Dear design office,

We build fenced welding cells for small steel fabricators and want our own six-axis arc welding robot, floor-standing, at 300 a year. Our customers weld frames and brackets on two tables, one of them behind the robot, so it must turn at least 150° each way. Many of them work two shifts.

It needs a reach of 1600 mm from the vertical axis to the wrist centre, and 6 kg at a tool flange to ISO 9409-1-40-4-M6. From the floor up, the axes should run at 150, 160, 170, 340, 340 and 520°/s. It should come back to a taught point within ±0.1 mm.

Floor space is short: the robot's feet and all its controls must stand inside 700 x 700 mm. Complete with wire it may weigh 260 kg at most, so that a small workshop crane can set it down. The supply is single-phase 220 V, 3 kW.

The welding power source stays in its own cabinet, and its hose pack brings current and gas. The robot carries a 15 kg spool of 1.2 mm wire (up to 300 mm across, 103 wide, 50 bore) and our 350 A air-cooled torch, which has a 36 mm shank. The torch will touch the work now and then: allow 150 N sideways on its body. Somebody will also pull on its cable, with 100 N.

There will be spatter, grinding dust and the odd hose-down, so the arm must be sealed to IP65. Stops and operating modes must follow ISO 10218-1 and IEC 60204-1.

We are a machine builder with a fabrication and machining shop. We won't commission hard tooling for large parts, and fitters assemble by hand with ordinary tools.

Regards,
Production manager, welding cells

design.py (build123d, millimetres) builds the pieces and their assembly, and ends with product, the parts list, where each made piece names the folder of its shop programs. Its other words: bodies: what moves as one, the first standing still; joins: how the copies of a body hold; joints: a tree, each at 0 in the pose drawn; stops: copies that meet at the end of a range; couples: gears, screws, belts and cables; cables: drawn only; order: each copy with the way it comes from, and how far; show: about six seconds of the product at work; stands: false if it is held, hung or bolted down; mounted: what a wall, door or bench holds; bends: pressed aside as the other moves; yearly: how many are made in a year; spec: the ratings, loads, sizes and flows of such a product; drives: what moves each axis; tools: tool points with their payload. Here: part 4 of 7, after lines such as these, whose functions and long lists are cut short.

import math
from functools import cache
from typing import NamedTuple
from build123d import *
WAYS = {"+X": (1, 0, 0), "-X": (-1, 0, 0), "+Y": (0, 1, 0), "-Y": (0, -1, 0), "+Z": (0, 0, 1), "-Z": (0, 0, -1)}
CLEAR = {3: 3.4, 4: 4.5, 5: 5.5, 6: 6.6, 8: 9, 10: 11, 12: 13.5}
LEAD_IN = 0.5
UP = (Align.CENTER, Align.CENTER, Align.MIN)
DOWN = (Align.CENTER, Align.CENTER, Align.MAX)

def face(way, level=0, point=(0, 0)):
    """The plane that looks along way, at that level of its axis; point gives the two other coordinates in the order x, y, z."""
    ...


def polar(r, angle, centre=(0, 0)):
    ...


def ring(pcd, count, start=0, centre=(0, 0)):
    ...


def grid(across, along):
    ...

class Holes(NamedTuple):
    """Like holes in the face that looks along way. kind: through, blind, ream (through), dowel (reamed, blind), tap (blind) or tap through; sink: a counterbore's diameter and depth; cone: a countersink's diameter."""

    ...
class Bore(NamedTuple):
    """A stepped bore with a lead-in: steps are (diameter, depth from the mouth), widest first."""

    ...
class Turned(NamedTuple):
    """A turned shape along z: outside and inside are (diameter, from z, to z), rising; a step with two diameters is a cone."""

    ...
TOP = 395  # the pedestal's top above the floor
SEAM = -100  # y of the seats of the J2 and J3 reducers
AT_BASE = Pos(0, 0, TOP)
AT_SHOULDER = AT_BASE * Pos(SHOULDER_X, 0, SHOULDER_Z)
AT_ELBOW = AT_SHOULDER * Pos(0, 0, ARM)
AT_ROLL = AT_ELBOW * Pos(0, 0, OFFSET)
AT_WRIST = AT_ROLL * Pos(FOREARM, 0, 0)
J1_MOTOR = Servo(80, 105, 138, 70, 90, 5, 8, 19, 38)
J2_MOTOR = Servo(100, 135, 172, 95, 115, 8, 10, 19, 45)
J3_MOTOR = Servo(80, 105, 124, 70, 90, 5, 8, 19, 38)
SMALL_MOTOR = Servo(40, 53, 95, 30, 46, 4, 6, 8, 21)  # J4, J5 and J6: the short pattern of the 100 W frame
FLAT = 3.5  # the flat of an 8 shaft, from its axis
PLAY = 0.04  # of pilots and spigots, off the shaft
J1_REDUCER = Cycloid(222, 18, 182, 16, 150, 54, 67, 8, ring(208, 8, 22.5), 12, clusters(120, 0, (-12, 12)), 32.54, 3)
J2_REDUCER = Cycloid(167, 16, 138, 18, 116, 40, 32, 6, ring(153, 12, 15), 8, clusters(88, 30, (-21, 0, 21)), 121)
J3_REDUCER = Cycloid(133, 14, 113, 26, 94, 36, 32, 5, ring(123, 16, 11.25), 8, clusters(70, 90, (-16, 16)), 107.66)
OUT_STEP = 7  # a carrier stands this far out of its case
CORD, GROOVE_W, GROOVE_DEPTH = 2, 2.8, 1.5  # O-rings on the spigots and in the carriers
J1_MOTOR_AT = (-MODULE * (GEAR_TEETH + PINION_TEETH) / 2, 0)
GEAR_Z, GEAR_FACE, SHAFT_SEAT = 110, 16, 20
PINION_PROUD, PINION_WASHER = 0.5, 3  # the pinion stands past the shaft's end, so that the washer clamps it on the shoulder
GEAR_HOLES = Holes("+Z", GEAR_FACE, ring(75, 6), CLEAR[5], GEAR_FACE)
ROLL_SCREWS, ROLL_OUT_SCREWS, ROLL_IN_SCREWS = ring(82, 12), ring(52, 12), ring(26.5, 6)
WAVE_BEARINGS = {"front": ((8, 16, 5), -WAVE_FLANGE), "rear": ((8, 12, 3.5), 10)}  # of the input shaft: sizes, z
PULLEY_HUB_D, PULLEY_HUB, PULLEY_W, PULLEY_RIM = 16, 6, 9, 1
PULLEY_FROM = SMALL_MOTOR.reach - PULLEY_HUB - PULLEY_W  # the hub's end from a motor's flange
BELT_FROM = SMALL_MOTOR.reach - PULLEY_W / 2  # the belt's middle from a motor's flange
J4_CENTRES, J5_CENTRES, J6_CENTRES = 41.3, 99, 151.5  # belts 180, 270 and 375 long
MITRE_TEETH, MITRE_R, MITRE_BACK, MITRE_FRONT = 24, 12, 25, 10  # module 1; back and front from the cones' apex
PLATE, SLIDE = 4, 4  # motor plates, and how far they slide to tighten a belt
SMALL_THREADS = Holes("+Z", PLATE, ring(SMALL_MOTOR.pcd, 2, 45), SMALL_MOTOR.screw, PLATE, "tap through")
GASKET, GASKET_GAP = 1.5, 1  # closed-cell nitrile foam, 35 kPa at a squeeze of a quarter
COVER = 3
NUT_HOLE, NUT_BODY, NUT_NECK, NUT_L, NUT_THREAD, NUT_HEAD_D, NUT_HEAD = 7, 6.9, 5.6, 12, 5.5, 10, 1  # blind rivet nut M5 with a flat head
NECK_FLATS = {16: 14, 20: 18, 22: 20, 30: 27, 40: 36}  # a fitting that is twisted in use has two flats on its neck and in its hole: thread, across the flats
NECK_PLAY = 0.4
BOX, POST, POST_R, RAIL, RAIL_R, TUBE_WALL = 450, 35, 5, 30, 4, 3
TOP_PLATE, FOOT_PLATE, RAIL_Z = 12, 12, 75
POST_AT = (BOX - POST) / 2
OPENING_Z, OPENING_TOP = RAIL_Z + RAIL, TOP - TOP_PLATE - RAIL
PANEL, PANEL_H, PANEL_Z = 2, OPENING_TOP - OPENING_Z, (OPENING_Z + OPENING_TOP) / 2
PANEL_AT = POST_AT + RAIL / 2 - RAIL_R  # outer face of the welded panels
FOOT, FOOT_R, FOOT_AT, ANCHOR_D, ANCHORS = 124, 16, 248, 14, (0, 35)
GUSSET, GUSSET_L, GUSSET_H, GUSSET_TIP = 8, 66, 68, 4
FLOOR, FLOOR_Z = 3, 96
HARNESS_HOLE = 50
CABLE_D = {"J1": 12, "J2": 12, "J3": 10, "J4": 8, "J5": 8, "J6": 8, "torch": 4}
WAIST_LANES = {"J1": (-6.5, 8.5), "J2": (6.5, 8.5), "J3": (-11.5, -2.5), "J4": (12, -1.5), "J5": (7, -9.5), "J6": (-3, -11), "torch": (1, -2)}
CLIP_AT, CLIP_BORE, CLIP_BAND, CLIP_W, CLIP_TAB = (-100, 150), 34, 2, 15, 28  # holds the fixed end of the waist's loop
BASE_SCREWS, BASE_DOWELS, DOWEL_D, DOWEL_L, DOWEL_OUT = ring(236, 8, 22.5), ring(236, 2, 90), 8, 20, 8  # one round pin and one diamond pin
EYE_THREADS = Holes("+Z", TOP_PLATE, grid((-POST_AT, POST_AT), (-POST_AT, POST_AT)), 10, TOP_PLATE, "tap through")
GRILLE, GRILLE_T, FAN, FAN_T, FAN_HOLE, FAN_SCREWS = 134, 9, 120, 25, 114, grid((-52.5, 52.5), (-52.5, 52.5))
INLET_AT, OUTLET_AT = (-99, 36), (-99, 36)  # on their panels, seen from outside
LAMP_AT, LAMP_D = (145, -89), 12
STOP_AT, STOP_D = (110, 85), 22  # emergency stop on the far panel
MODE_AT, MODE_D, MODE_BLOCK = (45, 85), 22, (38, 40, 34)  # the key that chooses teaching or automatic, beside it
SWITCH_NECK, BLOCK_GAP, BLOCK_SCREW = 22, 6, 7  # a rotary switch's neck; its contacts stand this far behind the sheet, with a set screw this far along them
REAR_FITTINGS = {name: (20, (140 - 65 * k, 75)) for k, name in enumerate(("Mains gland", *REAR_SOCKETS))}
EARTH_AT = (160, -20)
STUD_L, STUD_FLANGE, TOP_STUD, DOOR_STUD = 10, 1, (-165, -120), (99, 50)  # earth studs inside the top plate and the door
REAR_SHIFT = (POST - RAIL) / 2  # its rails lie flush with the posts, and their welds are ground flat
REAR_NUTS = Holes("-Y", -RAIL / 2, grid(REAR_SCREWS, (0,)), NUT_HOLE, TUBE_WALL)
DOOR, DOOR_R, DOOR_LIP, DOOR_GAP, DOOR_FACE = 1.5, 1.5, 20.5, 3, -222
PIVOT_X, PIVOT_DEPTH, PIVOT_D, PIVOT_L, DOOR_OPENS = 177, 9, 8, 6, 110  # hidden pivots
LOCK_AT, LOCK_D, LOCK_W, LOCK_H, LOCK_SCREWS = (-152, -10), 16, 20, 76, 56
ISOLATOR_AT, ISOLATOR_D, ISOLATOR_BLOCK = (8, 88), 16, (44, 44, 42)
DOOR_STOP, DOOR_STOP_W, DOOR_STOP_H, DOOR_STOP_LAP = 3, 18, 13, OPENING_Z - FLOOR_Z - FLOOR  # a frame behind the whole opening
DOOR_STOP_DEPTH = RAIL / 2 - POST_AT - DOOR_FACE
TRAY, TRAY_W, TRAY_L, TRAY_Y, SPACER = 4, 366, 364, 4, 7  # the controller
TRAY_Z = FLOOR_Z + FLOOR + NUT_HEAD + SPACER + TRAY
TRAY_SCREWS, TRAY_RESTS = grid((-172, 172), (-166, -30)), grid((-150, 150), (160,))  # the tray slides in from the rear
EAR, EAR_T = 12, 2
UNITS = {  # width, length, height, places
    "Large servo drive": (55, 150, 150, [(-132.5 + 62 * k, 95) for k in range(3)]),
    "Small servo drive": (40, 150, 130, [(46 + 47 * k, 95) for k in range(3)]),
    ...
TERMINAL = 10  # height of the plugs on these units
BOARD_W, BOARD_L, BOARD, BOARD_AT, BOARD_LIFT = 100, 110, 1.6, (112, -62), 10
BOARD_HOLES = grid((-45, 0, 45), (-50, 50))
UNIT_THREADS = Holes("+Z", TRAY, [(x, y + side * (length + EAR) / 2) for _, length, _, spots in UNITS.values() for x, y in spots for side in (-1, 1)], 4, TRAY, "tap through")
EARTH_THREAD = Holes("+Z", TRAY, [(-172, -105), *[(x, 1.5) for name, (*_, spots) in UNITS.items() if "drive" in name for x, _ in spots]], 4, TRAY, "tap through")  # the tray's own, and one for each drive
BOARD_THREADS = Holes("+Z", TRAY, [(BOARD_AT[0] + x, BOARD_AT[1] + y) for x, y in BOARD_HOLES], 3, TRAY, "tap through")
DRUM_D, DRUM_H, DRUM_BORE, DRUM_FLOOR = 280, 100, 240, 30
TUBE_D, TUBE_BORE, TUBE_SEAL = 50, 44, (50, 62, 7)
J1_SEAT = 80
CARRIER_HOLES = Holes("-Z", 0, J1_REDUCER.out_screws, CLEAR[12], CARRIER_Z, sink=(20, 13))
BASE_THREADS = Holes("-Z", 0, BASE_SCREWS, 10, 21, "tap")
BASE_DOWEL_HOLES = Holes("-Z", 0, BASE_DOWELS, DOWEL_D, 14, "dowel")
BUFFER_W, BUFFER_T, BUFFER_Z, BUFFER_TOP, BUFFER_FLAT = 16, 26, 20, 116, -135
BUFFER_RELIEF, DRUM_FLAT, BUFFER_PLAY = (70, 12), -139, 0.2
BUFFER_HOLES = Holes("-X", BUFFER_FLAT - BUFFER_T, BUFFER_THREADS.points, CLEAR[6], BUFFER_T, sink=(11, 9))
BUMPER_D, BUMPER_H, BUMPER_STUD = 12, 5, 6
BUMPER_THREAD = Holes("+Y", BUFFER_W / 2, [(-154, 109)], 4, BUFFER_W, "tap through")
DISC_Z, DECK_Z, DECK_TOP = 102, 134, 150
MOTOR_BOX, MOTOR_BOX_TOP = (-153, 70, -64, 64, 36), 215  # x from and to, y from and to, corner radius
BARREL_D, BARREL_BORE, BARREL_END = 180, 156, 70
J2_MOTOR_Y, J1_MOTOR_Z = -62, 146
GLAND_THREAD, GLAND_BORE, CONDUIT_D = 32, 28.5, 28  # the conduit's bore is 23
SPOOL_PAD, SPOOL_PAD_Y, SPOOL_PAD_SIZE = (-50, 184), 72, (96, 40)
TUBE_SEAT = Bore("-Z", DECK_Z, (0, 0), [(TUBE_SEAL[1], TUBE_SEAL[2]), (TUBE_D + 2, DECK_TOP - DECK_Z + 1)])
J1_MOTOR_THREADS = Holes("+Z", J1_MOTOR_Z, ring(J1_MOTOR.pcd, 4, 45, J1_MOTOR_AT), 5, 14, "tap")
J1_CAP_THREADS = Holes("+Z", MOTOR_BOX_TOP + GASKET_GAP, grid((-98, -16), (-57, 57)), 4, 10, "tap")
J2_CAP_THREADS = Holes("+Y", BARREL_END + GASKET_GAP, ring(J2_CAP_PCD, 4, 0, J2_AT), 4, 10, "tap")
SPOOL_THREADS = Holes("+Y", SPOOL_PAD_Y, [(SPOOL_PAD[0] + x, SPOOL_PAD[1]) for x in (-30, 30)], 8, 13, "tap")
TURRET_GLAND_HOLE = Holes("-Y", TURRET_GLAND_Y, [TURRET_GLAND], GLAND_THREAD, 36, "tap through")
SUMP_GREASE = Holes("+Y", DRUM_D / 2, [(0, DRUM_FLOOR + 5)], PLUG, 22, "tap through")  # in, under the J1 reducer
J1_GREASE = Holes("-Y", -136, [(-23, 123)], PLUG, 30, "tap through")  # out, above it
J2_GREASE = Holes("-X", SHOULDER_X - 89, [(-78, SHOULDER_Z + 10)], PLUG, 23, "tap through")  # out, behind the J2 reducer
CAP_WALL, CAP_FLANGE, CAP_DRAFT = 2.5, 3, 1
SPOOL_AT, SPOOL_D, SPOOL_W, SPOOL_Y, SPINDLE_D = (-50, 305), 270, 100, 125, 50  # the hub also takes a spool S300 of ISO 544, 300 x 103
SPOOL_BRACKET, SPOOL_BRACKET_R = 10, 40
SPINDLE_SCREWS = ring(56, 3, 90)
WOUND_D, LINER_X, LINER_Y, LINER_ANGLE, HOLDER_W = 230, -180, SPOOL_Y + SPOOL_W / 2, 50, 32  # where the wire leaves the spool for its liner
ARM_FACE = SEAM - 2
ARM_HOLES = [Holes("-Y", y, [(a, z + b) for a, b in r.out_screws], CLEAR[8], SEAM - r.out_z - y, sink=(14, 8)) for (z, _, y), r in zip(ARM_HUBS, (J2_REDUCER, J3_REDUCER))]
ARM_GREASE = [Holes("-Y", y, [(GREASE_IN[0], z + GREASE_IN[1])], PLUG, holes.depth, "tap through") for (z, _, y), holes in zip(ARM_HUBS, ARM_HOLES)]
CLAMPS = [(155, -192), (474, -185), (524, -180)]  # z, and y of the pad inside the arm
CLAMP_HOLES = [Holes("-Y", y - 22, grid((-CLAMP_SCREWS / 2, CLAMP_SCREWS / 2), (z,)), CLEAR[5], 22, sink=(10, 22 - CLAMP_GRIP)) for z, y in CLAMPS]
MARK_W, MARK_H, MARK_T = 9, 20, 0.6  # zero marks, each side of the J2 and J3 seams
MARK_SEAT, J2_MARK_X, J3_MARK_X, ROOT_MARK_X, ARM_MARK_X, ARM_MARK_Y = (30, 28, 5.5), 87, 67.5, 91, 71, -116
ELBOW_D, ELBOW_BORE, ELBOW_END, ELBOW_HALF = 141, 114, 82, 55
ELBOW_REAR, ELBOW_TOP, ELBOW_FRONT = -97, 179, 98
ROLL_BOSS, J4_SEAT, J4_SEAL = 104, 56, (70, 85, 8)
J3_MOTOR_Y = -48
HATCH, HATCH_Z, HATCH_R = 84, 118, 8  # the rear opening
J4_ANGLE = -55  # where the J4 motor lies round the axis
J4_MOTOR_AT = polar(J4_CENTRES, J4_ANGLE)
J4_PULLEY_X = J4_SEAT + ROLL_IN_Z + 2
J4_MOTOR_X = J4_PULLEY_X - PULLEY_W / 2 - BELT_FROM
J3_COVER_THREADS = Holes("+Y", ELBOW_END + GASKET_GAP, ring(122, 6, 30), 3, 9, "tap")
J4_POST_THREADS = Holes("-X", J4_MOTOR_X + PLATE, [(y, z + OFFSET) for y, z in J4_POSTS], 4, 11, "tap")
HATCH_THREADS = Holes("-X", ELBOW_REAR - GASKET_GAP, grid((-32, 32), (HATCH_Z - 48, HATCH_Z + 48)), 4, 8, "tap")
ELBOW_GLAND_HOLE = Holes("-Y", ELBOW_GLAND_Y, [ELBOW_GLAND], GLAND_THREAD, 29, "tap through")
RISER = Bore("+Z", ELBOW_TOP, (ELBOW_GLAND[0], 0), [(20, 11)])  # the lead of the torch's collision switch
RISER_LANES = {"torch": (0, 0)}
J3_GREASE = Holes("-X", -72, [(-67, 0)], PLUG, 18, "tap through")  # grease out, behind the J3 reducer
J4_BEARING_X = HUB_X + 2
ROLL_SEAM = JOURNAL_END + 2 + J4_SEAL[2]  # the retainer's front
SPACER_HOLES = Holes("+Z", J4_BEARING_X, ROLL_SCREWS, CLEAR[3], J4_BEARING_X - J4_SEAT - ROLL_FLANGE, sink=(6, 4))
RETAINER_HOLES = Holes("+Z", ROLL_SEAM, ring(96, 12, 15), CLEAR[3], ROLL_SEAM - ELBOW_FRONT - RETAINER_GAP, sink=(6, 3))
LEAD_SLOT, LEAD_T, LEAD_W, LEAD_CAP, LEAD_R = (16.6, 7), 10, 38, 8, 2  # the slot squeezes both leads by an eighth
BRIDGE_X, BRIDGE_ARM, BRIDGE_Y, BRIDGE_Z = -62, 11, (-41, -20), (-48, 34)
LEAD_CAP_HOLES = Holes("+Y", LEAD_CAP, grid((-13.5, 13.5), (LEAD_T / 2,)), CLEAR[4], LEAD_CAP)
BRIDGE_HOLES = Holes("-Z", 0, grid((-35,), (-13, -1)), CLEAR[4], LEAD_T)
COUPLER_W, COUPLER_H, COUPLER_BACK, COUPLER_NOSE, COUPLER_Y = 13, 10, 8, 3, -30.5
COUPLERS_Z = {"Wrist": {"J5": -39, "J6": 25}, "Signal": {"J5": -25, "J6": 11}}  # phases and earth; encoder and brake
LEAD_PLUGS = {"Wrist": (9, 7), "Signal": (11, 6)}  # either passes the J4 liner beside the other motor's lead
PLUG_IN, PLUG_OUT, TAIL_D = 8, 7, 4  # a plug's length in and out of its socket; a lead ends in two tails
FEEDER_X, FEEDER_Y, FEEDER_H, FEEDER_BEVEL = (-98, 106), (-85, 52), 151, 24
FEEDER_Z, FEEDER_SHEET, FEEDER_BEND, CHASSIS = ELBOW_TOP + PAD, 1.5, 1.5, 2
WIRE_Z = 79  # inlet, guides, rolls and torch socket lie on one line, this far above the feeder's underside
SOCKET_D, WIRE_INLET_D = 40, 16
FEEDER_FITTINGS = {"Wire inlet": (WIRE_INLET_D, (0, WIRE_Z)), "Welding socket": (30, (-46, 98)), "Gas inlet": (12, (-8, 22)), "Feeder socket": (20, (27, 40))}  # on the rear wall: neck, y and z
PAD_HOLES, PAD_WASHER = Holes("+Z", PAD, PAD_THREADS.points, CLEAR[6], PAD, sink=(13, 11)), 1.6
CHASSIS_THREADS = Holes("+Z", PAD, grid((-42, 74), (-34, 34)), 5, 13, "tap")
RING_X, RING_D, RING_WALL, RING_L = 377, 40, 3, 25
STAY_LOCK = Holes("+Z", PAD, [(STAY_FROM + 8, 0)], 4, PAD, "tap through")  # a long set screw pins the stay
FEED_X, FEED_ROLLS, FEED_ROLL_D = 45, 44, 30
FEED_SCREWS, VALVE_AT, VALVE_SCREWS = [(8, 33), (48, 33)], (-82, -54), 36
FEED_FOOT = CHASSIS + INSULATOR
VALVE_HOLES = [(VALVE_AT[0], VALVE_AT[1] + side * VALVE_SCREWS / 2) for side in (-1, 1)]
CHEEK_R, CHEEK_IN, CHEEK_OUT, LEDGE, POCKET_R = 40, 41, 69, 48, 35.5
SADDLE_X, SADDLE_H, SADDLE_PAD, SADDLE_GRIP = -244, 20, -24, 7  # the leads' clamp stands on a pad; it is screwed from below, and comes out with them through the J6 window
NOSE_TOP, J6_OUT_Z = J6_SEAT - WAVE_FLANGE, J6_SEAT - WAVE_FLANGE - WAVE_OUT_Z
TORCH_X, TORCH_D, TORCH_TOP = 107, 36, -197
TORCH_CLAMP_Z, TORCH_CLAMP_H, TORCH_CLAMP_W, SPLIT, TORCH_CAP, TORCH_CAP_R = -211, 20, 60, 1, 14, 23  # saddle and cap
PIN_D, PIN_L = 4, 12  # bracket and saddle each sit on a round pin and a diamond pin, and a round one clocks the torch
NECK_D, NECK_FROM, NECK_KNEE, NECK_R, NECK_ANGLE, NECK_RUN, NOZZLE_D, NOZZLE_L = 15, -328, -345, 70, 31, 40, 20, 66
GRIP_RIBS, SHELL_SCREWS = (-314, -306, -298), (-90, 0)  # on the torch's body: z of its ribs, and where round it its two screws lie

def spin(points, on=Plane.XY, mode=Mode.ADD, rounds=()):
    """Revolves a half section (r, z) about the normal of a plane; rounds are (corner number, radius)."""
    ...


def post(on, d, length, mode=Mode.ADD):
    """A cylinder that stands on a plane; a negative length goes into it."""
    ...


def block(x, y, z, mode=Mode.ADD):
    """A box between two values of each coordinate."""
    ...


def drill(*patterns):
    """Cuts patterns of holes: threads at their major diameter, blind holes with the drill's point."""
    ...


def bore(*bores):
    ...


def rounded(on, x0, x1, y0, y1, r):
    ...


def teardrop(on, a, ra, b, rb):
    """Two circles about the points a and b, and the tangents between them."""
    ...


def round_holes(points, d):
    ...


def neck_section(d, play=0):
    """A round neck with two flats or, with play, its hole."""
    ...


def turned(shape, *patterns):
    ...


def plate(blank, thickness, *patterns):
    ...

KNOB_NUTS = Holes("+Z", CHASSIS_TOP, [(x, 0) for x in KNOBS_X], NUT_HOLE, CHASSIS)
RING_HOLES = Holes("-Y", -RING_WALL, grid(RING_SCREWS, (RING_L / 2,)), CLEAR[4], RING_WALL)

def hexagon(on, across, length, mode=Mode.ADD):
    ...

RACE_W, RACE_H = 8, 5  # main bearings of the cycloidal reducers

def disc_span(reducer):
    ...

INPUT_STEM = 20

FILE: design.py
# ---------------------------------------------------------------- bought: controller and panel fittings


@cache
def make_unit(name):
    """A unit of the controller, on a foot with two ears and with its plugs on top."""
    width, length, height, _ = UNITS[name]
    with BuildPart() as unit:
        Box(width, length + 2 * EAR, EAR_T, align=UP)
        Box(width, length, height, align=UP)
        for end in (-1, 1):
            block((-0.3 * width, 0.3 * width), (end * 0.15 * length, end * 0.45 * length), (height, height + TERMINAL))
            post(face("+Z", 0, (0, end * (length + EAR) / 2)), CLEAR[4], EAR_T, Mode.SUBTRACT)
        if "drive" in name:  # heat sink
            for k in range(1, 8):
                block((width / 2 - 12, width / 2), (-length / 2, length / 2), (12 * k, 12 * k + 7), Mode.SUBTRACT)
    return unit.part


GRILLE_THREADS = Holes("-Z", 0, FAN_SCREWS, 4, GRILLE_T - 0.5, "tap through")


@cache
def make_grille():
    with BuildPart() as grille:
        extrude(rounded(Plane.XY, -GRILLE / 2, GRILLE / 2, -GRILLE / 2, GRILLE / 2, 4), GRILLE_T)
        chamfer(grille.edges().group_by(Axis.Z)[-1], 2)
        with BuildSketch():
            with GridLocations(0, 8, 1, 12):
                Rectangle(FAN_HOLE, 3.5)
        extrude(amount=GRILLE_T, mode=Mode.SUBTRACT)
        drill(GRILLE_THREADS)
    return grille.part


def make_fan():
    with BuildPart() as fan:
        with BuildSketch():
            RectangleRounded(FAN, FAN, 6)
            Circle(FAN_HOLE / 2, mode=Mode.SUBTRACT)
            round_holes(FAN_SCREWS, CLEAR[4])
            Circle(21)
        extrude(amount=FAN_T)
        for turn in (45, 135):
            Box(FAN_HOLE + 2, 4, 2, rotation=(0, 0, turn), align=UP)
        with Locations((0, 0, 14)), PolarLocations(36, 7):
            Box(34, 24, 1.5, rotation=(35, 0, 0))
    return fan.part


def make_fitting(d, front, hole=0, length=16):
    """A fitting with a threaded neck through a panel; front: the steps that stand out from it."""
    return turned(Turned([(d, -length, 0), *front], [(hole, -length, front[-1][2])] if hole else [], 0.8))


def make_keyed_fitting(d, front, hole=0, length=16):
    """The same with two flats on its neck, which keep it from turning in the panel."""
    with BuildPart() as fitting:
        add(make_fitting(d, front, hole, length))
        for side in (-1, 1):
            block((side * NECK_FLATS[d] / 2, side * d), (-d, d), (-length, 0), Mode.SUBTRACT)
    return fitting.part


@cache
def make_panel_socket():
    return make_keyed_fitting(20, [(26, 0, 3), (20, 3, 14)])


NUT_H = 5


def make_switch_block(d, size):
    """Contacts that screw onto a switch's neck behind the panel."""
    with BuildPart() as contacts:
        Box(*size, align=UP)
        post(Plane.XY, d, 15, Mode.SUBTRACT)
    return contacts.part


def make_keyed_block(d, size, sheet):
    """Contacts that slide onto the flats of a rotary switch's neck, behind its nut; a set screw holds them."""
    with BuildPart() as contacts:
        Box(*size, align=UP)
        extrude(neck_section(d, NECK_PLAY / 2), SWITCH_NECK - BLOCK_GAP - sheet, dir=WAYS["+Z"], mode=Mode.SUBTRACT)
        post(face("-X", 0, (0, BLOCK_SCREW)), 4, size[0], Mode.SUBTRACT)
    return contacts.part


def make_mode_switch():
    """Its key is drawn in it."""
    with BuildPart() as switch:
        add(make_keyed_fitting(MODE_D, [(30, 0, 10), (20, 10, 16)], length=SWITCH_NECK))
        extrude(rounded(Plane.YZ, -10, 10, 15, 36, 6), 1.2, both=True)
    return switch.part


def make_isolator_knob():
    with BuildPart() as knob:
        add(make_keyed_fitting(ISOLATOR_D, [(30, 0, 4), (24, 4, 10)], length=SWITCH_NECK))
        extrude(rounded(Plane.XY.offset(10), -4, 4, -14, 14, 3), 12, taper=4)
    return knob.part


LOCK_THREADS = Holes("-Z", 0, grid((0,), (-LOCK_SCREWS / 2, LOCK_SCREWS / 2)), 4, 5.5, "tap through")
CAM_PLAY = 0.05  # between the cam and the door stop, until the seal pushes the door back
CAM_DEPTH = DOOR_STOP_DEPTH + DOOR_STOP + CAM_PLAY
CAM_RAMP = 28  # degrees, on the tongue's leading side: it draws the door into its seal


def make_lock_case():
    with BuildPart() as case:
        extrude(rounded(Plane.XY, -LOCK_W / 2, LOCK_W / 2, -LOCK_H / 2, LOCK_H / 2, 7), 7)
        chamfer(case.edges().group_by(Axis.Z)[-1], 1)
        post(Plane.XY, LOCK_D, 0.3 - CAM_DEPTH)
        bore(Bore("+Z", 7, (0, 0), [(14.2, 4), (10.2, 7 + CAM_DEPTH)], 0))
        drill(LOCK_THREADS)
    return case.part


def make_lock_barrel():
    with BuildPart() as barrel:
        spin(Turned([(10, -CAM_DEPTH, 3.1), (14, 3.1, 8)], [], 0.3).outline())
        block((-3.5, 3.5), (-3.5, 3.5), (-CAM_DEPTH - 3, -CAM_DEPTH))
        block((-0.8, 0.8), (-4, 4), (2, 8), Mode.SUBTRACT)
        post(Plane.XY.offset(-CAM_DEPTH - 3), 4, 8, Mode.SUBTRACT)
    return barrel.part


def make_lock_cam():
    with BuildPart() as cam:
        extrude(teardrop(Plane.XY, (0, 0), 9, (-25, 0), 7), 3, both=True)
        block((-10, 10), (-10, 10), (-3, 0), Mode.SUBTRACT)
        Box(7.05, 7.05, 3, align=UP, mode=Mode.SUBTRACT)
        with BuildSketch(Plane.YZ.offset(-12)):
            Polygon((1, 3), (-10, 3), (-10, 3 - 11 * math.tan(math.radians(CAM_RAMP))), align=None)
        extrude(amount=-22, mode=Mode.SUBTRACT)
    return cam.part


def pierced(outside, lanes):
    """A rubber plug whose holes are a tenth narrower than their cables."""
    bottom, top = outside[0][1], outside[-1][2]
    return turned(Turned(outside), *[Holes("+Z", top, [at], 0.9 * CABLE_D[name], top - bottom) for name, at in lanes.items()])


def make_harness_seal():
    """Shuts the turret's deck above the cable tube, and holds the turning end of the waist's loop."""
    return pierced([(TUBE_SEAT.steps[1][0] + 2.6, -6, 0), (TUBE_SEAT.steps[1][0] + 6, 0, 3)], WAIST_LANES)


def make_harness_bush():
    """Keeps the cables off the steel; they slide in it."""
    return turned(Turned([(HARNESS_HOLE + 8, -4, 0), (HARNESS_HOLE + 0.1, 0, TOP_PLATE)], [((HARNESS_HOLE + 2, TUBE_BORE - 2), -4, 3), (TUBE_BORE - 2, 3, TOP_PLATE)]))


CLIP_DROP = CLIP_BORE / 2 + CLIP_BAND


def make_harness_clip():
    """Its tab lies on z = 0 with the hole at the origin, and its eye runs along x."""
    with BuildPart() as clip:
        block((-CLIP_W / 2, CLIP_W / 2), (-8, CLIP_TAB), (0, CLIP_BAND))
        post(face("+X", -CLIP_W / 2, (CLIP_TAB, CLIP_DROP)), 2 * CLIP_DROP, CLIP_W)
        post(face("+X", -CLIP_W / 2, (CLIP_TAB, CLIP_DROP)), CLIP_BORE, CLIP_W, Mode.SUBTRACT)
        post(Plane.XY, CLEAR[6], CLIP_BAND, Mode.SUBTRACT)
    return clip.part


def make_foam_frame(inside, width, thickness):
    """A strip, stuck on all round an opening."""
    with BuildSketch() as frame:
        Rectangle(inside[0] + 2 * width, inside[1] + 2 * width)
        Rectangle(*inside, mode=Mode.SUBTRACT)
    return plate(frame.sketch, thickness)


@cache
def make_bumper():
    return turned(Turned([(4, -BUMPER_STUD, 0), (BUMPER_D, 0, BUMPER_H)]))


COUPLER_MOUTH, BARB = LEAD_T + COUPLER_NOSE, 0.5


@cache
def make_coupler(kind):
    """A socket that snaps into the bridge from behind; its flange lies on z = 0. Key, latch and pins are left out."""
    width, height = COUPLER_W - 0.2, COUPLER_H - 0.2
    with BuildPart() as socket:
        Box(width, height, COUPLER_MOUTH, align=UP)
        Box(width, height, COUPLER_BACK, align=DOWN)
        Box(width + 3, height, 1.5, align=DOWN)
        with BuildSketch(Plane.YZ):
            Polygon((-height / 2 - BARB, LEAD_T), (height / 2 + BARB, LEAD_T), (height / 2, COUPLER_MOUTH), (-height / 2, COUPLER_MOUTH), align=None)
        extrude(amount=2, both=True)
        with Locations((0, 0, COUPLER_MOUTH)):
            Box(*LEAD_PLUGS[kind], PLUG_IN, align=DOWN, mode=Mode.SUBTRACT)
    return socket.part


@cache
def make_lead_plug(kind):
    with BuildPart() as plug:
        with Locations((0, 0, COUPLER_MOUTH - PLUG_IN)):
            Box(*[size - PLAY for size in LEAD_PLUGS[kind]], PLUG_IN + PLUG_OUT, align=UP)
        chamfer(plug.edges(), LEAD_IN)
    return plug.part


@cache
def make_conduit_gland():
    with BuildPart() as gland:
        spin(Turned([(GLAND_THREAD, -12, 0), (46, 0, 3), (40, 3, 36)], [(GLAND_BORE, -12, 36)], 0.6).outline())
        hexagon(Plane.XY.offset(3), 42, 9)
        post(Plane.XY, GLAND_BORE, 20, Mode.SUBTRACT)
    return gland.part


# ---------------------------------------------------------------- bought: welding equipment

SPINDLE_Y = SPOOL_PAD_Y + SPOOL_BRACKET
SPINDLE_THREADS = Holes("-Z", SPINDLE_Y, [(x, -z) for x, z in SPINDLE_SCREWS], 8, 14, "tap through")
SPOOL_END, HUB_THREAD = SPOOL_Y + SPOOL_W, 18


def make_spindle():
    return turned(Turned([(72, SPINDLE_Y, SPINDLE_Y + 14), (32, SPINDLE_Y + 14, SPOOL_Y - 6), (25, SPOOL_Y - 6, SPOOL_END), (32, SPOOL_END, SPOOL_END + 6)]), SPINDLE_THREADS)


def make_spool_hub():
    return turned(Turned([(80, SPOOL_Y - 6, SPOOL_Y), (SPINDLE_D, SPOOL_Y, SPOOL_END + HUB_THREAD)], [(25.2, SPOOL_Y - 6, SPOOL_END), (36, SPOOL_END, SPOOL_END + HUB_THREAD)]))


def make_spool():
    return turned(Turned([(SPOOL_D, 0, 4), (WOUND_D, 4, SPOOL_W - 4), (SPOOL_D, SPOOL_W - 4, SPOOL_W)], [(SPINDLE_D + 0.5, 0, SPOOL_W)], 1))


FEED_ROLLS_AT = grid((FEED_X - FEED_ROLLS / 2, FEED_X + FEED_ROLLS / 2), (WIRE_Z - FEED_ROLL_D / 2 - 0.3, WIRE_Z + FEED_ROLL_D / 2 + 0.3))  # the grooves grip a wire of 1.2
FEED_MOTOR_AT, FEED_MOTOR_END = (-44, 36), -14


def make_feed_unit():
    """Frame, worm gear, motor and wire guides of a four-roll wire drive."""
    mouth = FEEDER_X[0] + 17
    with BuildPart() as unit:
        block((-4, 60), (8, 44), (FEED_FOOT, FEED_FOOT + 4))
        block((-4, 90), (8, 20), (FEED_FOOT + 4, 122))
        block((58, 90), (-70, 8), (12, 44))
        post(face("+X", FEED_MOTOR_END, FEED_MOTOR_AT), 50, 58 - FEED_MOTOR_END)
        for at in FEED_ROLLS_AT:
            post(face("-Y", 8, at), 10, 16)
        for x in (1, FEED_X, 84):  # guides before, between and after the rolls
            block((x - 5, x + 5), (-6, 8), (WIRE_Z - 4, WIRE_Z + 4))
        post(face("+X", mouth, (0, WIRE_Z)), 8, -4 - mouth)
        spin([(0, 0), (3.2, 0), (1, 6), (1, 90 - mouth), (0, 90 - mouth)], face("+X", mouth, (0, WIRE_Z)), Mode.SUBTRACT)
        drill(Holes("+Z", FEED_FOOT + 4, FEED_SCREWS, CLEAR[4], 4))
    return unit.part


@cache
def make_wire_inlet():
    """A plastic body keeps the live wire off the steel. Its neck is a ceramic funnel, wider than the wire wanders off the spool."""
    return turned(Turned([(WIRE_INLET_D, -16, 0), (24, 0, 5), (16, 5, 20)], [((12, 3), -16, -6), (3, -6, 8), (8, 8, 20)]))


@cache
def make_feed_roll():
    return turned(Turned([(FEED_ROLL_D, -8, -0.6), (FEED_ROLL_D - 0.6, -0.6, 0.6), (FEED_ROLL_D, 0.6, 6)], [(10, -8, 6)], 0))


def make_cable_bush():
    """Shuts the way from the elbow up into the feeder."""
    hole = RISER.steps[0][0]
    return pierced([(hole + 1.2, -8, 0), (hole + 7.8, 0, CHASSIS), (hole + 13, CHASSIS, CHASSIS + 2)], RISER_LANES)


def make_gas_valve():
    with BuildPart() as valve:
        Box(22, VALVE_SCREWS + 10, 4, align=UP)
        Box(22, 24, 24, align=UP)
        post(Plane.XY.offset(24), 22, 28)
        drill(Holes("+Z", 4, grid((0,), (-VALVE_SCREWS / 2, VALVE_SCREWS / 2)), CLEAR[4], 4))
    return valve.part


def make_torch_body():
    under = TORCH_CLAMP_Z - TORCH_CLAMP_H / 2
    outside = [((20, 30), NECK_FROM, NECK_FROM + 10), (30, NECK_FROM + 10, -292), ((30, 38), -292, -272), (38, -272, under), (TORCH_D - PLAY, under, TORCH_TOP)]
    with BuildPart() as body:
        spin(Turned(outside, [(6, NECK_FROM, TORCH_TOP)]).outline())
        with Locations(*[(0, 0, z) for z in GRIP_RIBS]):
            Torus(15, 2)
        for angle in SHELL_SCREWS:
            head = Plane(Rot(0, 0, angle) * face("+X", 18, (0, under - 13)).location)
            post(head, 6, 2.2)
            post(head.offset(0.7), 2.5, 2, Mode.SUBTRACT)
        drill(Holes("-X", -TORCH_D / 2, [(0, TORCH_CLAMP_Z)], PIN_D + 0.02, 4))
    return body.part


NECK_BENT = polar(NECK_R, -NECK_ANGLE, (-NECK_R, NECK_KNEE))
NECK_END = polar(NECK_RUN, -90 - NECK_ANGLE, NECK_BENT)
AT_NOZZLE = Pos(NECK_END[0], 0, NECK_END[1]) * Rot(0, 180 + NECK_ANGLE, 0)


def make_torch_neck():
    with BuildPart() as neck:
        with BuildLine(Plane.XZ) as path:
            Line((0, NECK_FROM), (0, NECK_KNEE))
            RadiusArc((0, NECK_KNEE), NECK_BENT, NECK_R)
            Line(NECK_BENT, NECK_END)
        with BuildSketch(Plane.XY.offset(NECK_FROM)):
            Circle(NECK_D / 2)
            Circle(3, mode=Mode.SUBTRACT)
        sweep(path=path.wire())
    return neck.part


def make_gas_nozzle():
    return turned(Turned([(NOZZLE_D, 0, NOZZLE_L - 20), ((NOZZLE_D, 15), NOZZLE_L - 20, NOZZLE_L)], [(10, 0, 8), (16, 8, NOZZLE_L - 20), ((16, 13), NOZZLE_L - 20, NOZZLE_L)]))


def make_contact_tip():
    with BuildPart() as tip:
        spin(Turned([(10, 0, 32), ((8, 5), 32, NOZZLE_L)], [(6, 0, 28), (1.3, 28, NOZZLE_L)], 0).outline())
        with Locations(face("+X", 0, (0, 20)), face("+Y", 0, (0, 20))):
            Cylinder(1.5, 12, mode=Mode.SUBTRACT)  # gas ports
    return tip.part


# ---------------------------------------------------------------- where each copy stands

QUARTERS = [Rot(0, 0, 90 * k) for k in range(4)]
FLIP = Rot(180, 0, 0)
AT_FRONT = face("+X", PANEL_AT, (0, PANEL_Z)).location
AT_SIDE = QUARTERS[1] * AT_FRONT
AT_REAR = face("-X", -BOX / 2 - NUT_HEAD - PANEL, (0, PANEL_Z)).location * QUARTERS[2]
AT_RAILS = [Pos(0, -POST_AT, z + RAIL / 2) for z in (RAIL_Z, OPENING_TOP)]
AT_REAR_RAILS = [Pos(-REAR_SHIFT, 0, 0) * QUARTERS[3] * at for at in AT_RAILS]
AT_DOOR = face("-Y", DOOR_FACE, (0, PANEL_Z)).location
AT_LOCK = AT_DOOR * Pos(*LOCK_AT)
AT_TOP_STUD = face("-Z", TOP - TOP_PLATE, TOP_STUD).location
AT_CLIP_STUD = face("-Z", TOP - TOP_PLATE, (CLIP_AT[0], CLIP_AT[1] + CLIP_TAB)).location
AT_DOOR_STUD = AT_DOOR * Pos(*DOOR_STUD, -DOOR) * FLIP
AT_TRAY = Pos(0, 0, TRAY_Z - TRAY)
AT_BOARD = Pos(*BOARD_AT, TRAY_Z + BOARD_LIFT)
AT_PIVOTS = [face(way, z, (PIVOT_X, DOOR_FACE + PIVOT_DEPTH)).location for way, z in (("+Z", OPENING_Z), ("-Z", OPENING_TOP))]
AT_J1_REDUCER = AT_BASE * face("-Z", J1_SEAT).location
AT_J2_REDUCER = AT_SHOULDER * face("-Y", SEAM).location
AT_J3_REDUCER = AT_ELBOW * face("-Y", SEAM).location
AT_J4_REDUCER = AT_ROLL * face("+X", J4_SEAT).location
AT_J5_REDUCER = AT_WRIST * face("+Y", -LEDGE).location
AT_J6_REDUCER = AT_WRIST * face("-Z", NOSE_TOP).location
AT_J1_MOTOR = AT_BASE * face("-Z", J1_MOTOR_Z, J1_MOTOR_AT).location
AT_J2_MOTOR = AT_SHOULDER * face("-Y", J2_MOTOR_Y).location
AT_J3_MOTOR = AT_ELBOW * face("-Y", J3_MOTOR_Y).location
AT_J4_MOTOR = AT_ROLL * face("+X", J4_MOTOR_X, J4_MOTOR_AT).location
AT_J5_MOTOR = AT_WRIST * face("-Y", -LEDGE, (-J5_CENTRES, 0)).location
AT_J6_MOTOR = AT_WRIST * face("+Y", LEDGE, (-J6_CENTRES, 0)).location
AT_HUB = AT_ROLL * face("+X").location
AT_J4_PULLEY = AT_ROLL * face("-X", J4_PULLEY_X).location
AT_TRUNNION = AT_WRIST * face("+Y").location
AT_J6_MITRE = AT_WRIST * face("-Z").location * Rot(0, 0, 180 / MITRE_TEETH)
AT_SPOOL = AT_BASE * face("+Y", 0, SPOOL_AT).location
AT_LINER = AT_BASE * Pos(SPOOL_AT[0] + LINER_X, LINER_Y, SPOOL_AT[1]) * Rot(0, -LINER_ANGLE, 0) * Pos(0, 0, SPOOL_BRACKET / 2)
AT_PAD = AT_ELBOW * Pos(0, 0, ELBOW_TOP)
AT_FEEDER = AT_ELBOW * Pos(0, 0, FEEDER_Z)
AT_TORCH_SOCKET = AT_FEEDER * face("+X", FEEDER_X[1], (0, WIRE_Z)).location
AT_FEEDER_REAR = {name: AT_FEEDER * face("-X", FEEDER_X[0], at).location for name, (_, at) in FEEDER_FITTINGS.items()}
AT_RING = AT_FEEDER * face("+X", RING_X - RING_L / 2, (0, WIRE_Z)).location
AT_BRIDGE = AT_ROLL * face("+X", BRIDGE_X - LEAD_T).location
AT_SADDLE = AT_WRIST * face("+X", SADDLE_X, (0, SADDLE_PAD + SADDLE_H)).location
AT_COUPLERS = {kind: {joint: AT_ROLL * face("-X", BRIDGE_X, (COUPLER_Y, z)).location for joint, z in levels.items()} for kind, levels in COUPLERS_Z.items()}
AT_TORCH = AT_WRIST * Pos(TORCH_X, 0, 0)
AT_TORCH_CLAMP = AT_WRIST * Pos(0, 0, TORCH_CLAMP_Z)
AT_CLAMPS = [AT_SHOULDER * Pos(0, y, z) for z, y in CLAMPS]
WASHER = 0.8  # ISO 7089 M4


def on(at, holes, lift=0):
    return [at * seat for seat in holes.seats(lift)]


def over(at, points, z):
    return [at * Pos(x, y, z) for x, y in points]


def behind(at, point, sheet):
    """On the inside of a panel, looking inward."""
    return at * Pos(*point, -sheet) * FLIP


def grub(at, z):
    """A set screw whose tip bears on the flat of a shaft."""
    return at * face("+X", FLAT + 4, (0, z)).location


def contacts(name, at, point, sheet, d):
    """The nut and the contacts of a rotary switch, and the set screw that bears on its flat."""
    seat = behind(at, point, sheet + BLOCK_GAP)
    return {f"{name} nut": [behind(at, point, sheet)], f"{name} contacts": [seat], "Contacts set screw": [seat * face("-X", -NECK_FLATS[d] / 2 - 8, (0, BLOCK_SCREW)).location]}


def motor(name, at, lead=0):
    """lead: how far the encoder's cap, with its outlet, is turned."""
    return {f"{name} stator": [at], f"{name} brake": [at], f"{name} encoder": [at * Rot(0, 0, lead)]}


def wave_bearing(name, which, at):
    return {f"{name} {which} bearing": [at * Pos(0, 0, WAVE_BEARINGS[which][1])]}


def pulley(at):
    return {"Small pulley": [at], "Pulley set screw": [grub(at, PULLEY_HUB / 2)]}


def small_rotor(name, at):
    return {f"{name} rotor": [at], **pulley(at * Pos(0, 0, PULLEY_FROM))}


def reducer_case(name, r, at):
    return {
        f"{name} reducer case": [at],
        f"{name} main bearing": [at * Pos(0, 0, z) for z in (2 - r.spigot, r.out_z - OUT_STEP - 3 - RACE_W)],
        f"{name} O-ring": [at * Pos(0, 0, -r.spigot / 2)],
        f"{name} case screw": over(at, r.screws, r.flange),
    }


def reducer_carrier(name, r, at):
    low, high = disc_span(r)
    return {
        f"{name} reducer carrier": [at],
        f"{name} cycloid disc": [at * Pos(0, 0, z) for z in (low, (low + high) / 2 + 0.5)],
        f"{name} face O-ring": [at * Pos(0, 0, r.out_z - GROOVE_DEPTH + CORD / 2)],
    }


def geared_rotor(name, servo, at):
    return {f"{name} motor rotor": [at], f"{name} input gear": [at * Pos(0, 0, servo.reach)], "Input gear screw": [at * Pos(0, 0, servo.reach + INPUT_STEM)]}


def mark(at, x, y):
    return at * face("+X", x, (y, 0)).location


AT_REAR_NUTS = [seat for at in AT_REAR_RAILS for seat in on(at, REAR_NUTS)]
AT_FLOOR_NUTS = over(Pos(), TRAY_SCREWS, FLOOR_Z + FLOOR)
MARK_OUT, MARK_IN = ARM_FACE - 0.5 - MARK_W / 2, SEAM + 0.5 + MARK_W / 2
PLACES = {
    "pedestal": {
        "Foot": [turn * Pos(FOOT_AT, FOOT_AT, 0) for turn in QUARTERS],
        "Post": [turn * Pos(POST_AT, POST_AT, FOOT_PLATE) for turn in QUARTERS],
        "Gusset": [turn * at * Pos(BOX / 2, side * POST_AT + GUSSET / 2, FOOT_PLATE) * Rot(90, 0, 0) for turn in QUARTERS for at, side in ((Pos(), 1), (QUARTERS[1], -1))],
        "Sill": AT_RAILS[:1],
        "Lintel": AT_RAILS[1:],
        "Rail": [turn * at for at in AT_RAILS for turn in QUARTERS[1:3]],
        "Rear rail": AT_REAR_RAILS,
        "Floor": [Pos(0, 0, FLOOR_Z)],
        "Top plate": [Pos(0, 0, TOP - TOP_PLATE)],
        "Front panel": [AT_FRONT * Pos(0, 0, -PANEL)],
        "Side panel": [AT_SIDE * Pos(0, 0, -PANEL)],
        "Rear panel": [AT_REAR * Pos(0, 0, -PANEL)],
        "Rear seal": [AT_REAR * Pos(0, 0, -PANEL - NUT_HEAD)],
        "Rear panel screw": [at * Pos(0, 0, NUT_HEAD + PANEL) for at in AT_REAR_NUTS],
        "Door stop": [AT_DOOR * Pos(0, 0, -DOOR_STOP_DEPTH - DOOR_STOP)],
        "Door seal": [AT_DOOR * Pos(0, 0, -DOOR_STOP_DEPTH)],
        "Eye bolt": [Pos(*at, TOP) * Rot(0, 0, 90) for at in EYE_THREADS.points],
        "Rivet nut": AT_PIVOTS + AT_REAR_NUTS + AT_FLOOR_NUTS,
        "Pivot washer": [AT_PIVOTS[0] * Pos(0, 0, NUT_HEAD)],
        "Pivot sleeve": [at * Pos(0, 0, NUT_HEAD) for at in AT_PIVOTS],
        "Pivot screw": [at * Pos(0, 0, NUT_HEAD + PIVOT_L) for at in AT_PIVOTS],
        "Filter grille": [AT_FRONT * Pos(*INLET_AT), AT_SIDE * Pos(*OUTLET_AT)],
        "Fan": [behind(AT_FRONT, INLET_AT, PANEL)],
        "Fan screw": over(behind(AT_FRONT, INLET_AT, PANEL), FAN_SCREWS, FAN_T),
        "Grille screw": over(behind(AT_SIDE, OUTLET_AT, PANEL), FAN_SCREWS, 0),
        "Lamp": [AT_FRONT * Pos(*LAMP_AT)],
        "Lamp nut": [behind(AT_FRONT, LAMP_AT, PANEL)],
        "Emergency stop button": [AT_SIDE * Pos(*STOP_AT)],
        "Emergency stop contacts": [behind(AT_SIDE, STOP_AT, PANEL)],
        "Mode switch": [AT_SIDE * Pos(*MODE_AT)],
        **contacts("Mode switch", AT_SIDE, MODE_AT, PANEL, MODE_D),
        **{name: [AT_REAR * Pos(*at)] for name, (_, at) in REAR_FITTINGS.items()},
        **{f"{name} nut": [behind(AT_REAR, at, PANEL)] for name, (_, at) in REAR_FITTINGS.items()},
        "Earth stud": [AT_REAR * Pos(*EARTH_AT)],
        "Earth nut": [behind(AT_REAR, EARTH_AT, PANEL)],
        "Bonding stud": [AT_TOP_STUD],
        "Bonding nut": [AT_TOP_STUD * Pos(0, 0, STUD_FLANGE)],
        "Harness bush": [Pos(0, 0, TOP - TOP_PLATE)],
        "Clip stud": [AT_CLIP_STUD],
        "Harness clip": [AT_CLIP_STUD * Pos(0, 0, STUD_FLANGE)],
        "Clip nut": [AT_CLIP_STUD * Pos(0, 0, STUD_FLANGE + CLIP_BAND)],
        "Tray": [AT_TRAY],
        "Earth washer": on(AT_TRAY, EARTH_THREAD),
        "Earth screw": on(AT_TRAY, EARTH_THREAD, 1.5),
        "Tray spacer": [at * Pos(0, 0, NUT_HEAD) for at in AT_FLOOR_NUTS],
        "Tray rest": over(Pos(), TRAY_RESTS, FLOOR_Z + FLOOR),
        "Tray screw": over(AT_TRAY, TRAY_SCREWS, TRAY),
        **{name: over(AT_TRAY, spots, TRAY) for name, (*_, spots) in UNITS.items()},
        "Unit screw": on(AT_TRAY, UNIT_THREADS, EAR_T),
        "Standoff": on(AT_TRAY, BOARD_THREADS),
        "Brake board": [AT_BOARD],
        "Board screw": over(AT_BOARD, BOARD_HOLES, BOARD),
        "Base": [AT_BASE],
        "Base dowel": over(AT_BASE, BASE_DOWELS[:1], -DOWEL_OUT),
        "Base diamond pin": on(AT_BASE, BASE_DOWEL_HOLES)[1:],
        "Base screw": on(AT_BASE, BASE_THREADS, TOP_PLATE),
        "Cable tube": [AT_BASE],
        "Drum seal": [AT_BASE * Pos(0, 0, DRUM_H) * FLIP],
        "J1 stop": [AT_BASE],
        "J1 stop screw": on(AT_BASE, BUFFER_HOLES),
        "J1 buffer": [AT_BASE * face(way, WAYS[way][1] * (BUFFER_W - BUFFER_PLAY) / 2, *BUMPER_THREAD.points).location for way in ("+Y", "-Y")],
        **reducer_carrier("J1", J1_REDUCER, AT_J1_REDUCER),
        "J1 carrier screw": on(AT_BASE, CARRIER_HOLES),
        "Grease plug": on(AT_BASE, SUMP_GREASE, -3),
    },
    "door": {
        "Door": [Pos(0, DOOR_FACE, PANEL_Z)],
        "Bonding stud": [AT_DOOR_STUD],
        "Bonding nut": [AT_DOOR_STUD * Pos(0, 0, STUD_FLANGE)],
        "Lock case": [AT_LOCK],
        "Lock screw": on(AT_LOCK, LOCK_THREADS, DOOR),
        "Isolator knob": [AT_DOOR * Pos(*ISOLATOR_AT)],
        **contacts("Isolator", AT_DOOR, ISOLATOR_AT, DOOR, ISOLATOR_D),
    },
    "latch": {
        "Lock barrel": [AT_LOCK],
        "Lock cam": [AT_LOCK * Pos(0, 0, -CAM_DEPTH - 3)],
        "Cam washer": [behind(AT_LOCK, (0, 0), CAM_DEPTH + 3)],
        "Cam screw": [behind(AT_LOCK, (0, 0), CAM_DEPTH + 3.8)],
    },

    "turret": {
        "Turret": [AT_BASE],
        **reducer_case("J1", J1_REDUCER, AT_J1_REDUCER),
        "Tube seal": [AT_BASE * Pos(0, 0, DECK_Z + TUBE_SEAL[2]) * FLIP],
        "Harness seal": [AT_BASE * Pos(0, 0, DECK_TOP)],
        **motor("J1 motor", AT_J1_MOTOR),
        "J1 motor screw": on(AT_BASE, J1_MOTOR_THREADS, J1_MOTOR.flange),
        "J1 gasket": [AT_BASE * Pos(0, 0, MOTOR_BOX_TOP)],
        "J1 cap": [AT_BASE * Pos(0, 0, MOTOR_BOX_TOP + GASKET_GAP)],
        "J1 cap screw": on(AT_BASE, J1_CAP_THREADS, CAP_FLANGE),
        **reducer_case("J2", J2_REDUCER, AT_J2_REDUCER),
        **motor("J2 motor", AT_J2_MOTOR),
        "J2 motor screw": over(AT_J2_MOTOR * FLIP, ring(J2_MOTOR.pcd, 4, 45), J2_MOTOR.flange),
        "J2 gasket": [AT_SHOULDER * face("+Y", BARREL_END).location],
        "J2 cap": [AT_SHOULDER * face("+Y", BARREL_END + GASKET_GAP).location],
        "J2 cap screw": on(AT_BASE, J2_CAP_THREADS, CAP_FLANGE),
        "Conduit gland": on(AT_BASE, TURRET_GLAND_HOLE),
        "Grease plug": [seat for holes in (J1_GREASE, J2_GREASE) for seat in on(AT_BASE, holes, -3)],
        "Zero mark": [mark(AT_SHOULDER, J2_MARK_X, MARK_IN)],
        "Spool bracket": [AT_BASE * face("-Y", SPINDLE_Y, SPOOL_AT).location],
        "Spool bracket screw": on(AT_BASE, SPOOL_THREADS, SPOOL_BRACKET),
        "Liner holder": [AT_LINER * Pos(0, 0, -SPOOL_BRACKET)],
        "Wire inlet": [AT_LINER],
        "Wire inlet nut": [behind(AT_LINER, (0, 0), SPOOL_BRACKET)],
        "Spindle": [AT_SPOOL],
        "Spindle screw": on(AT_SPOOL, SPINDLE_THREADS, SPOOL_BRACKET),
    },
    "spool": {"Spool hub": [AT_SPOOL], "Wire spool": [AT_SPOOL * Pos(0, 0, SPOOL_Y)], "Spool nut": [AT_SPOOL * Pos(0, 0, SPOOL_END)]},
    "J1 gear": {"J1 reducer input": [AT_J1_REDUCER], "Centre gear": [AT_BASE * Pos(0, 0, GEAR_Z)], "Centre gear screw": on(AT_BASE * Pos(0, 0, GEAR_Z), GEAR_HOLES)},
    "J1 rotor": {
        "J1 motor rotor": [AT_J1_MOTOR],
        "J1 pinion": [AT_BASE * Pos(*J1_MOTOR_AT, J1_MOTOR_Z - J1_MOTOR.reach - PINION_PROUD)],
        "Pinion washer": [AT_J1_MOTOR * Pos(0, 0, J1_MOTOR.reach + PINION_PROUD)],
        "Pinion screw": [AT_J1_MOTOR * Pos(0, 0, J1_MOTOR.reach + PINION_PROUD + PINION_WASHER)],
    },
    "J2 rotor": geared_rotor("J2", J2_MOTOR, AT_J2_MOTOR),
    "lower arm": {
        "Lower arm": [AT_SHOULDER],
        **reducer_carrier("J2", J2_REDUCER, AT_J2_REDUCER),
        **reducer_carrier("J3", J3_REDUCER, AT_J3_REDUCER),
        "J2 carrier screw": on(AT_SHOULDER, ARM_HOLES[0]),
        "J3 carrier screw": on(AT_SHOULDER, ARM_HOLES[1]),
        "Grease plug": [seat for holes in ARM_GREASE for seat in on(AT_SHOULDER, holes, -6)],
        "Conduit clamp": AT_CLAMPS,
        "Conduit clamp screw": [seat for holes in CLAMP_HOLES for seat in on(AT_SHOULDER, holes)],
        "Zero mark": [mark(AT_SHOULDER, ROOT_MARK_X, MARK_OUT), mark(AT_ELBOW, ARM_MARK_X, MARK_OUT)],
    },
    "elbow": {
        "Elbow housing": [AT_ELBOW],
        **reducer_case("J3", J3_REDUCER, AT_J3_REDUCER),
        **motor("J3 motor", AT_J3_MOTOR),
        "J3 motor screw": over(AT_J3_MOTOR * FLIP, ring(J3_MOTOR.pcd, 4, 45), J3_MOTOR.flange),
        "J3 gasket": [AT_ELBOW * face("+Y", ELBOW_END).location],
        "J3 cover": [AT_ELBOW * face("+Y", ELBOW_END + GASKET_GAP).location],
        "J3 cover screw": on(AT_ELBOW, J3_COVER_THREADS, COVER),
        "J4 reducer case": [AT_J4_REDUCER],
        "J4 spacer": [AT_HUB],
        "J4 case screw": on(AT_HUB, SPACER_HOLES),
        "J4 bearing outer ring": [AT_HUB * Pos(0, 0, J4_BEARING_X)],
        "J4 retainer": [AT_HUB],
        "J4 retainer screw": on(AT_HUB, RETAINER_HOLES),
        "J4 seal": [AT_HUB * Pos(0, 0, ROLL_SEAM) * FLIP],
        **motor("J4 motor", AT_J4_MOTOR),
        "J4 motor plate": [AT_J4_MOTOR],
        "J4 motor screw": over(AT_J4_MOTOR * FLIP * QUARTERS[1], SMALL_THREADS.points, SMALL_MOTOR.flange),
        "J4 plate screw": on(AT_ELBOW, J4_POST_THREADS, PLATE),
        "J4 belt": [AT_HUB * Pos(0, 0, J4_MOTOR_X + BELT_FROM) * Rot(0, 0, J4_ANGLE)],
        "Lead bridge": [AT_BRIDGE],
        "Lead cap": [AT_BRIDGE],
        "Lead washer": on(AT_BRIDGE, BRIDGE_HOLES) + on(AT_BRIDGE, LEAD_CAP_HOLES),
        "Lead cap screw": on(AT_BRIDGE, LEAD_CAP_HOLES, WASHER),
        "Lead bridge screw": on(AT_BRIDGE, BRIDGE_HOLES, WASHER),
        **{f"{kind} {half}": list(seats.values()) for kind, seats in AT_COUPLERS.items() for half in ("coupler", "plug")},
        "Elbow gasket": [AT_ELBOW * face("-X", ELBOW_REAR, (0, HATCH_Z)).location],
        "Elbow cover": [AT_ELBOW * face("-X", ELBOW_REAR - GASKET_GAP, (0, HATCH_Z)).location],
        "Elbow cover screw": on(AT_ELBOW, HATCH_THREADS, COVER),
        "Conduit gland": on(AT_ELBOW, ELBOW_GLAND_HOLE),
        "Grease plug": on(AT_ELBOW, J3_GREASE, -3),
        "Zero mark": [mark(AT_ELBOW, J3_MARK_X, MARK_IN)],
        "Feeder pad": [AT_PAD],
        "Pad washer": on(AT_PAD, PAD_HOLES),
        "Pad screw": on(AT_PAD, PAD_HOLES, PAD_WASHER),
        "Stay": [AT_ELBOW],
        "Stay ring": [AT_RING, AT_RING * QUARTERS[2]],
        "Ring screw": on(AT_RING * QUARTERS[2], RING_HOLES),
        "Ring nut": on(AT_RING, RING_HOLES),
        "Stay set screw": on(AT_PAD, STAY_LOCK, -2),
        "Feeder chassis": [AT_FEEDER],
        "Chassis screw": on(AT_PAD, CHASSIS_THREADS, CHASSIS),
        "Cable bush": [AT_FEEDER * Pos(*RISER.centre, 0)],
        "Feed insulator": [AT_FEEDER * Pos(0, 0, CHASSIS)],
        "Feed unit": [AT_FEEDER],
        "Feed roll": [AT_FEEDER * face("-Y", 0, at).location for at in FEED_ROLLS_AT],
        "Gas valve": [AT_FEEDER * Pos(*VALVE_AT, CHASSIS)],
        "Feed unit screw": over(AT_FEEDER, FEED_SCREWS, FEED_FOOT + 4),
        "Valve screw": over(AT_FEEDER, VALVE_HOLES, CHASSIS + 4),
        "Valve nut": [behind(AT_FEEDER, at, 0) for at in VALVE_HOLES],
        "Torch socket": [AT_TORCH_SOCKET],
        "Torch socket nut": [behind(AT_TORCH_SOCKET, (0, 0), CHASSIS)],
        **{name: [at] for name, at in AT_FEEDER_REAR.items()},
        **{f"{name} nut": [behind(at, (0, 0), CHASSIS)] for name, at in AT_FEEDER_REAR.items()},
        "Feeder hood": [AT_FEEDER],
        "Hood cheek": [AT_FEEDER * face("+X", FEEDER_X[1]).location],
        "Rivet nut": on(AT_FEEDER, KNOB_NUTS),
        "Thumb screw": on(AT_FEEDER, KNOB_NUTS, NUT_HEAD + FEEDER_SHEET),
    },
    "J3 rotor": geared_rotor("J3", J3_MOTOR, AT_J3_MOTOR),
    "J4 input": {"J4 reducer input": [AT_J4_REDUCER], "Large pulley": [AT_J4_PULLEY], "Large pulley screw": over(AT_J4_PULLEY, ROLL_IN_SCREWS, PULLEY_W)},
    "J4 rotor": small_rotor("J4 motor", AT_J4_MOTOR),
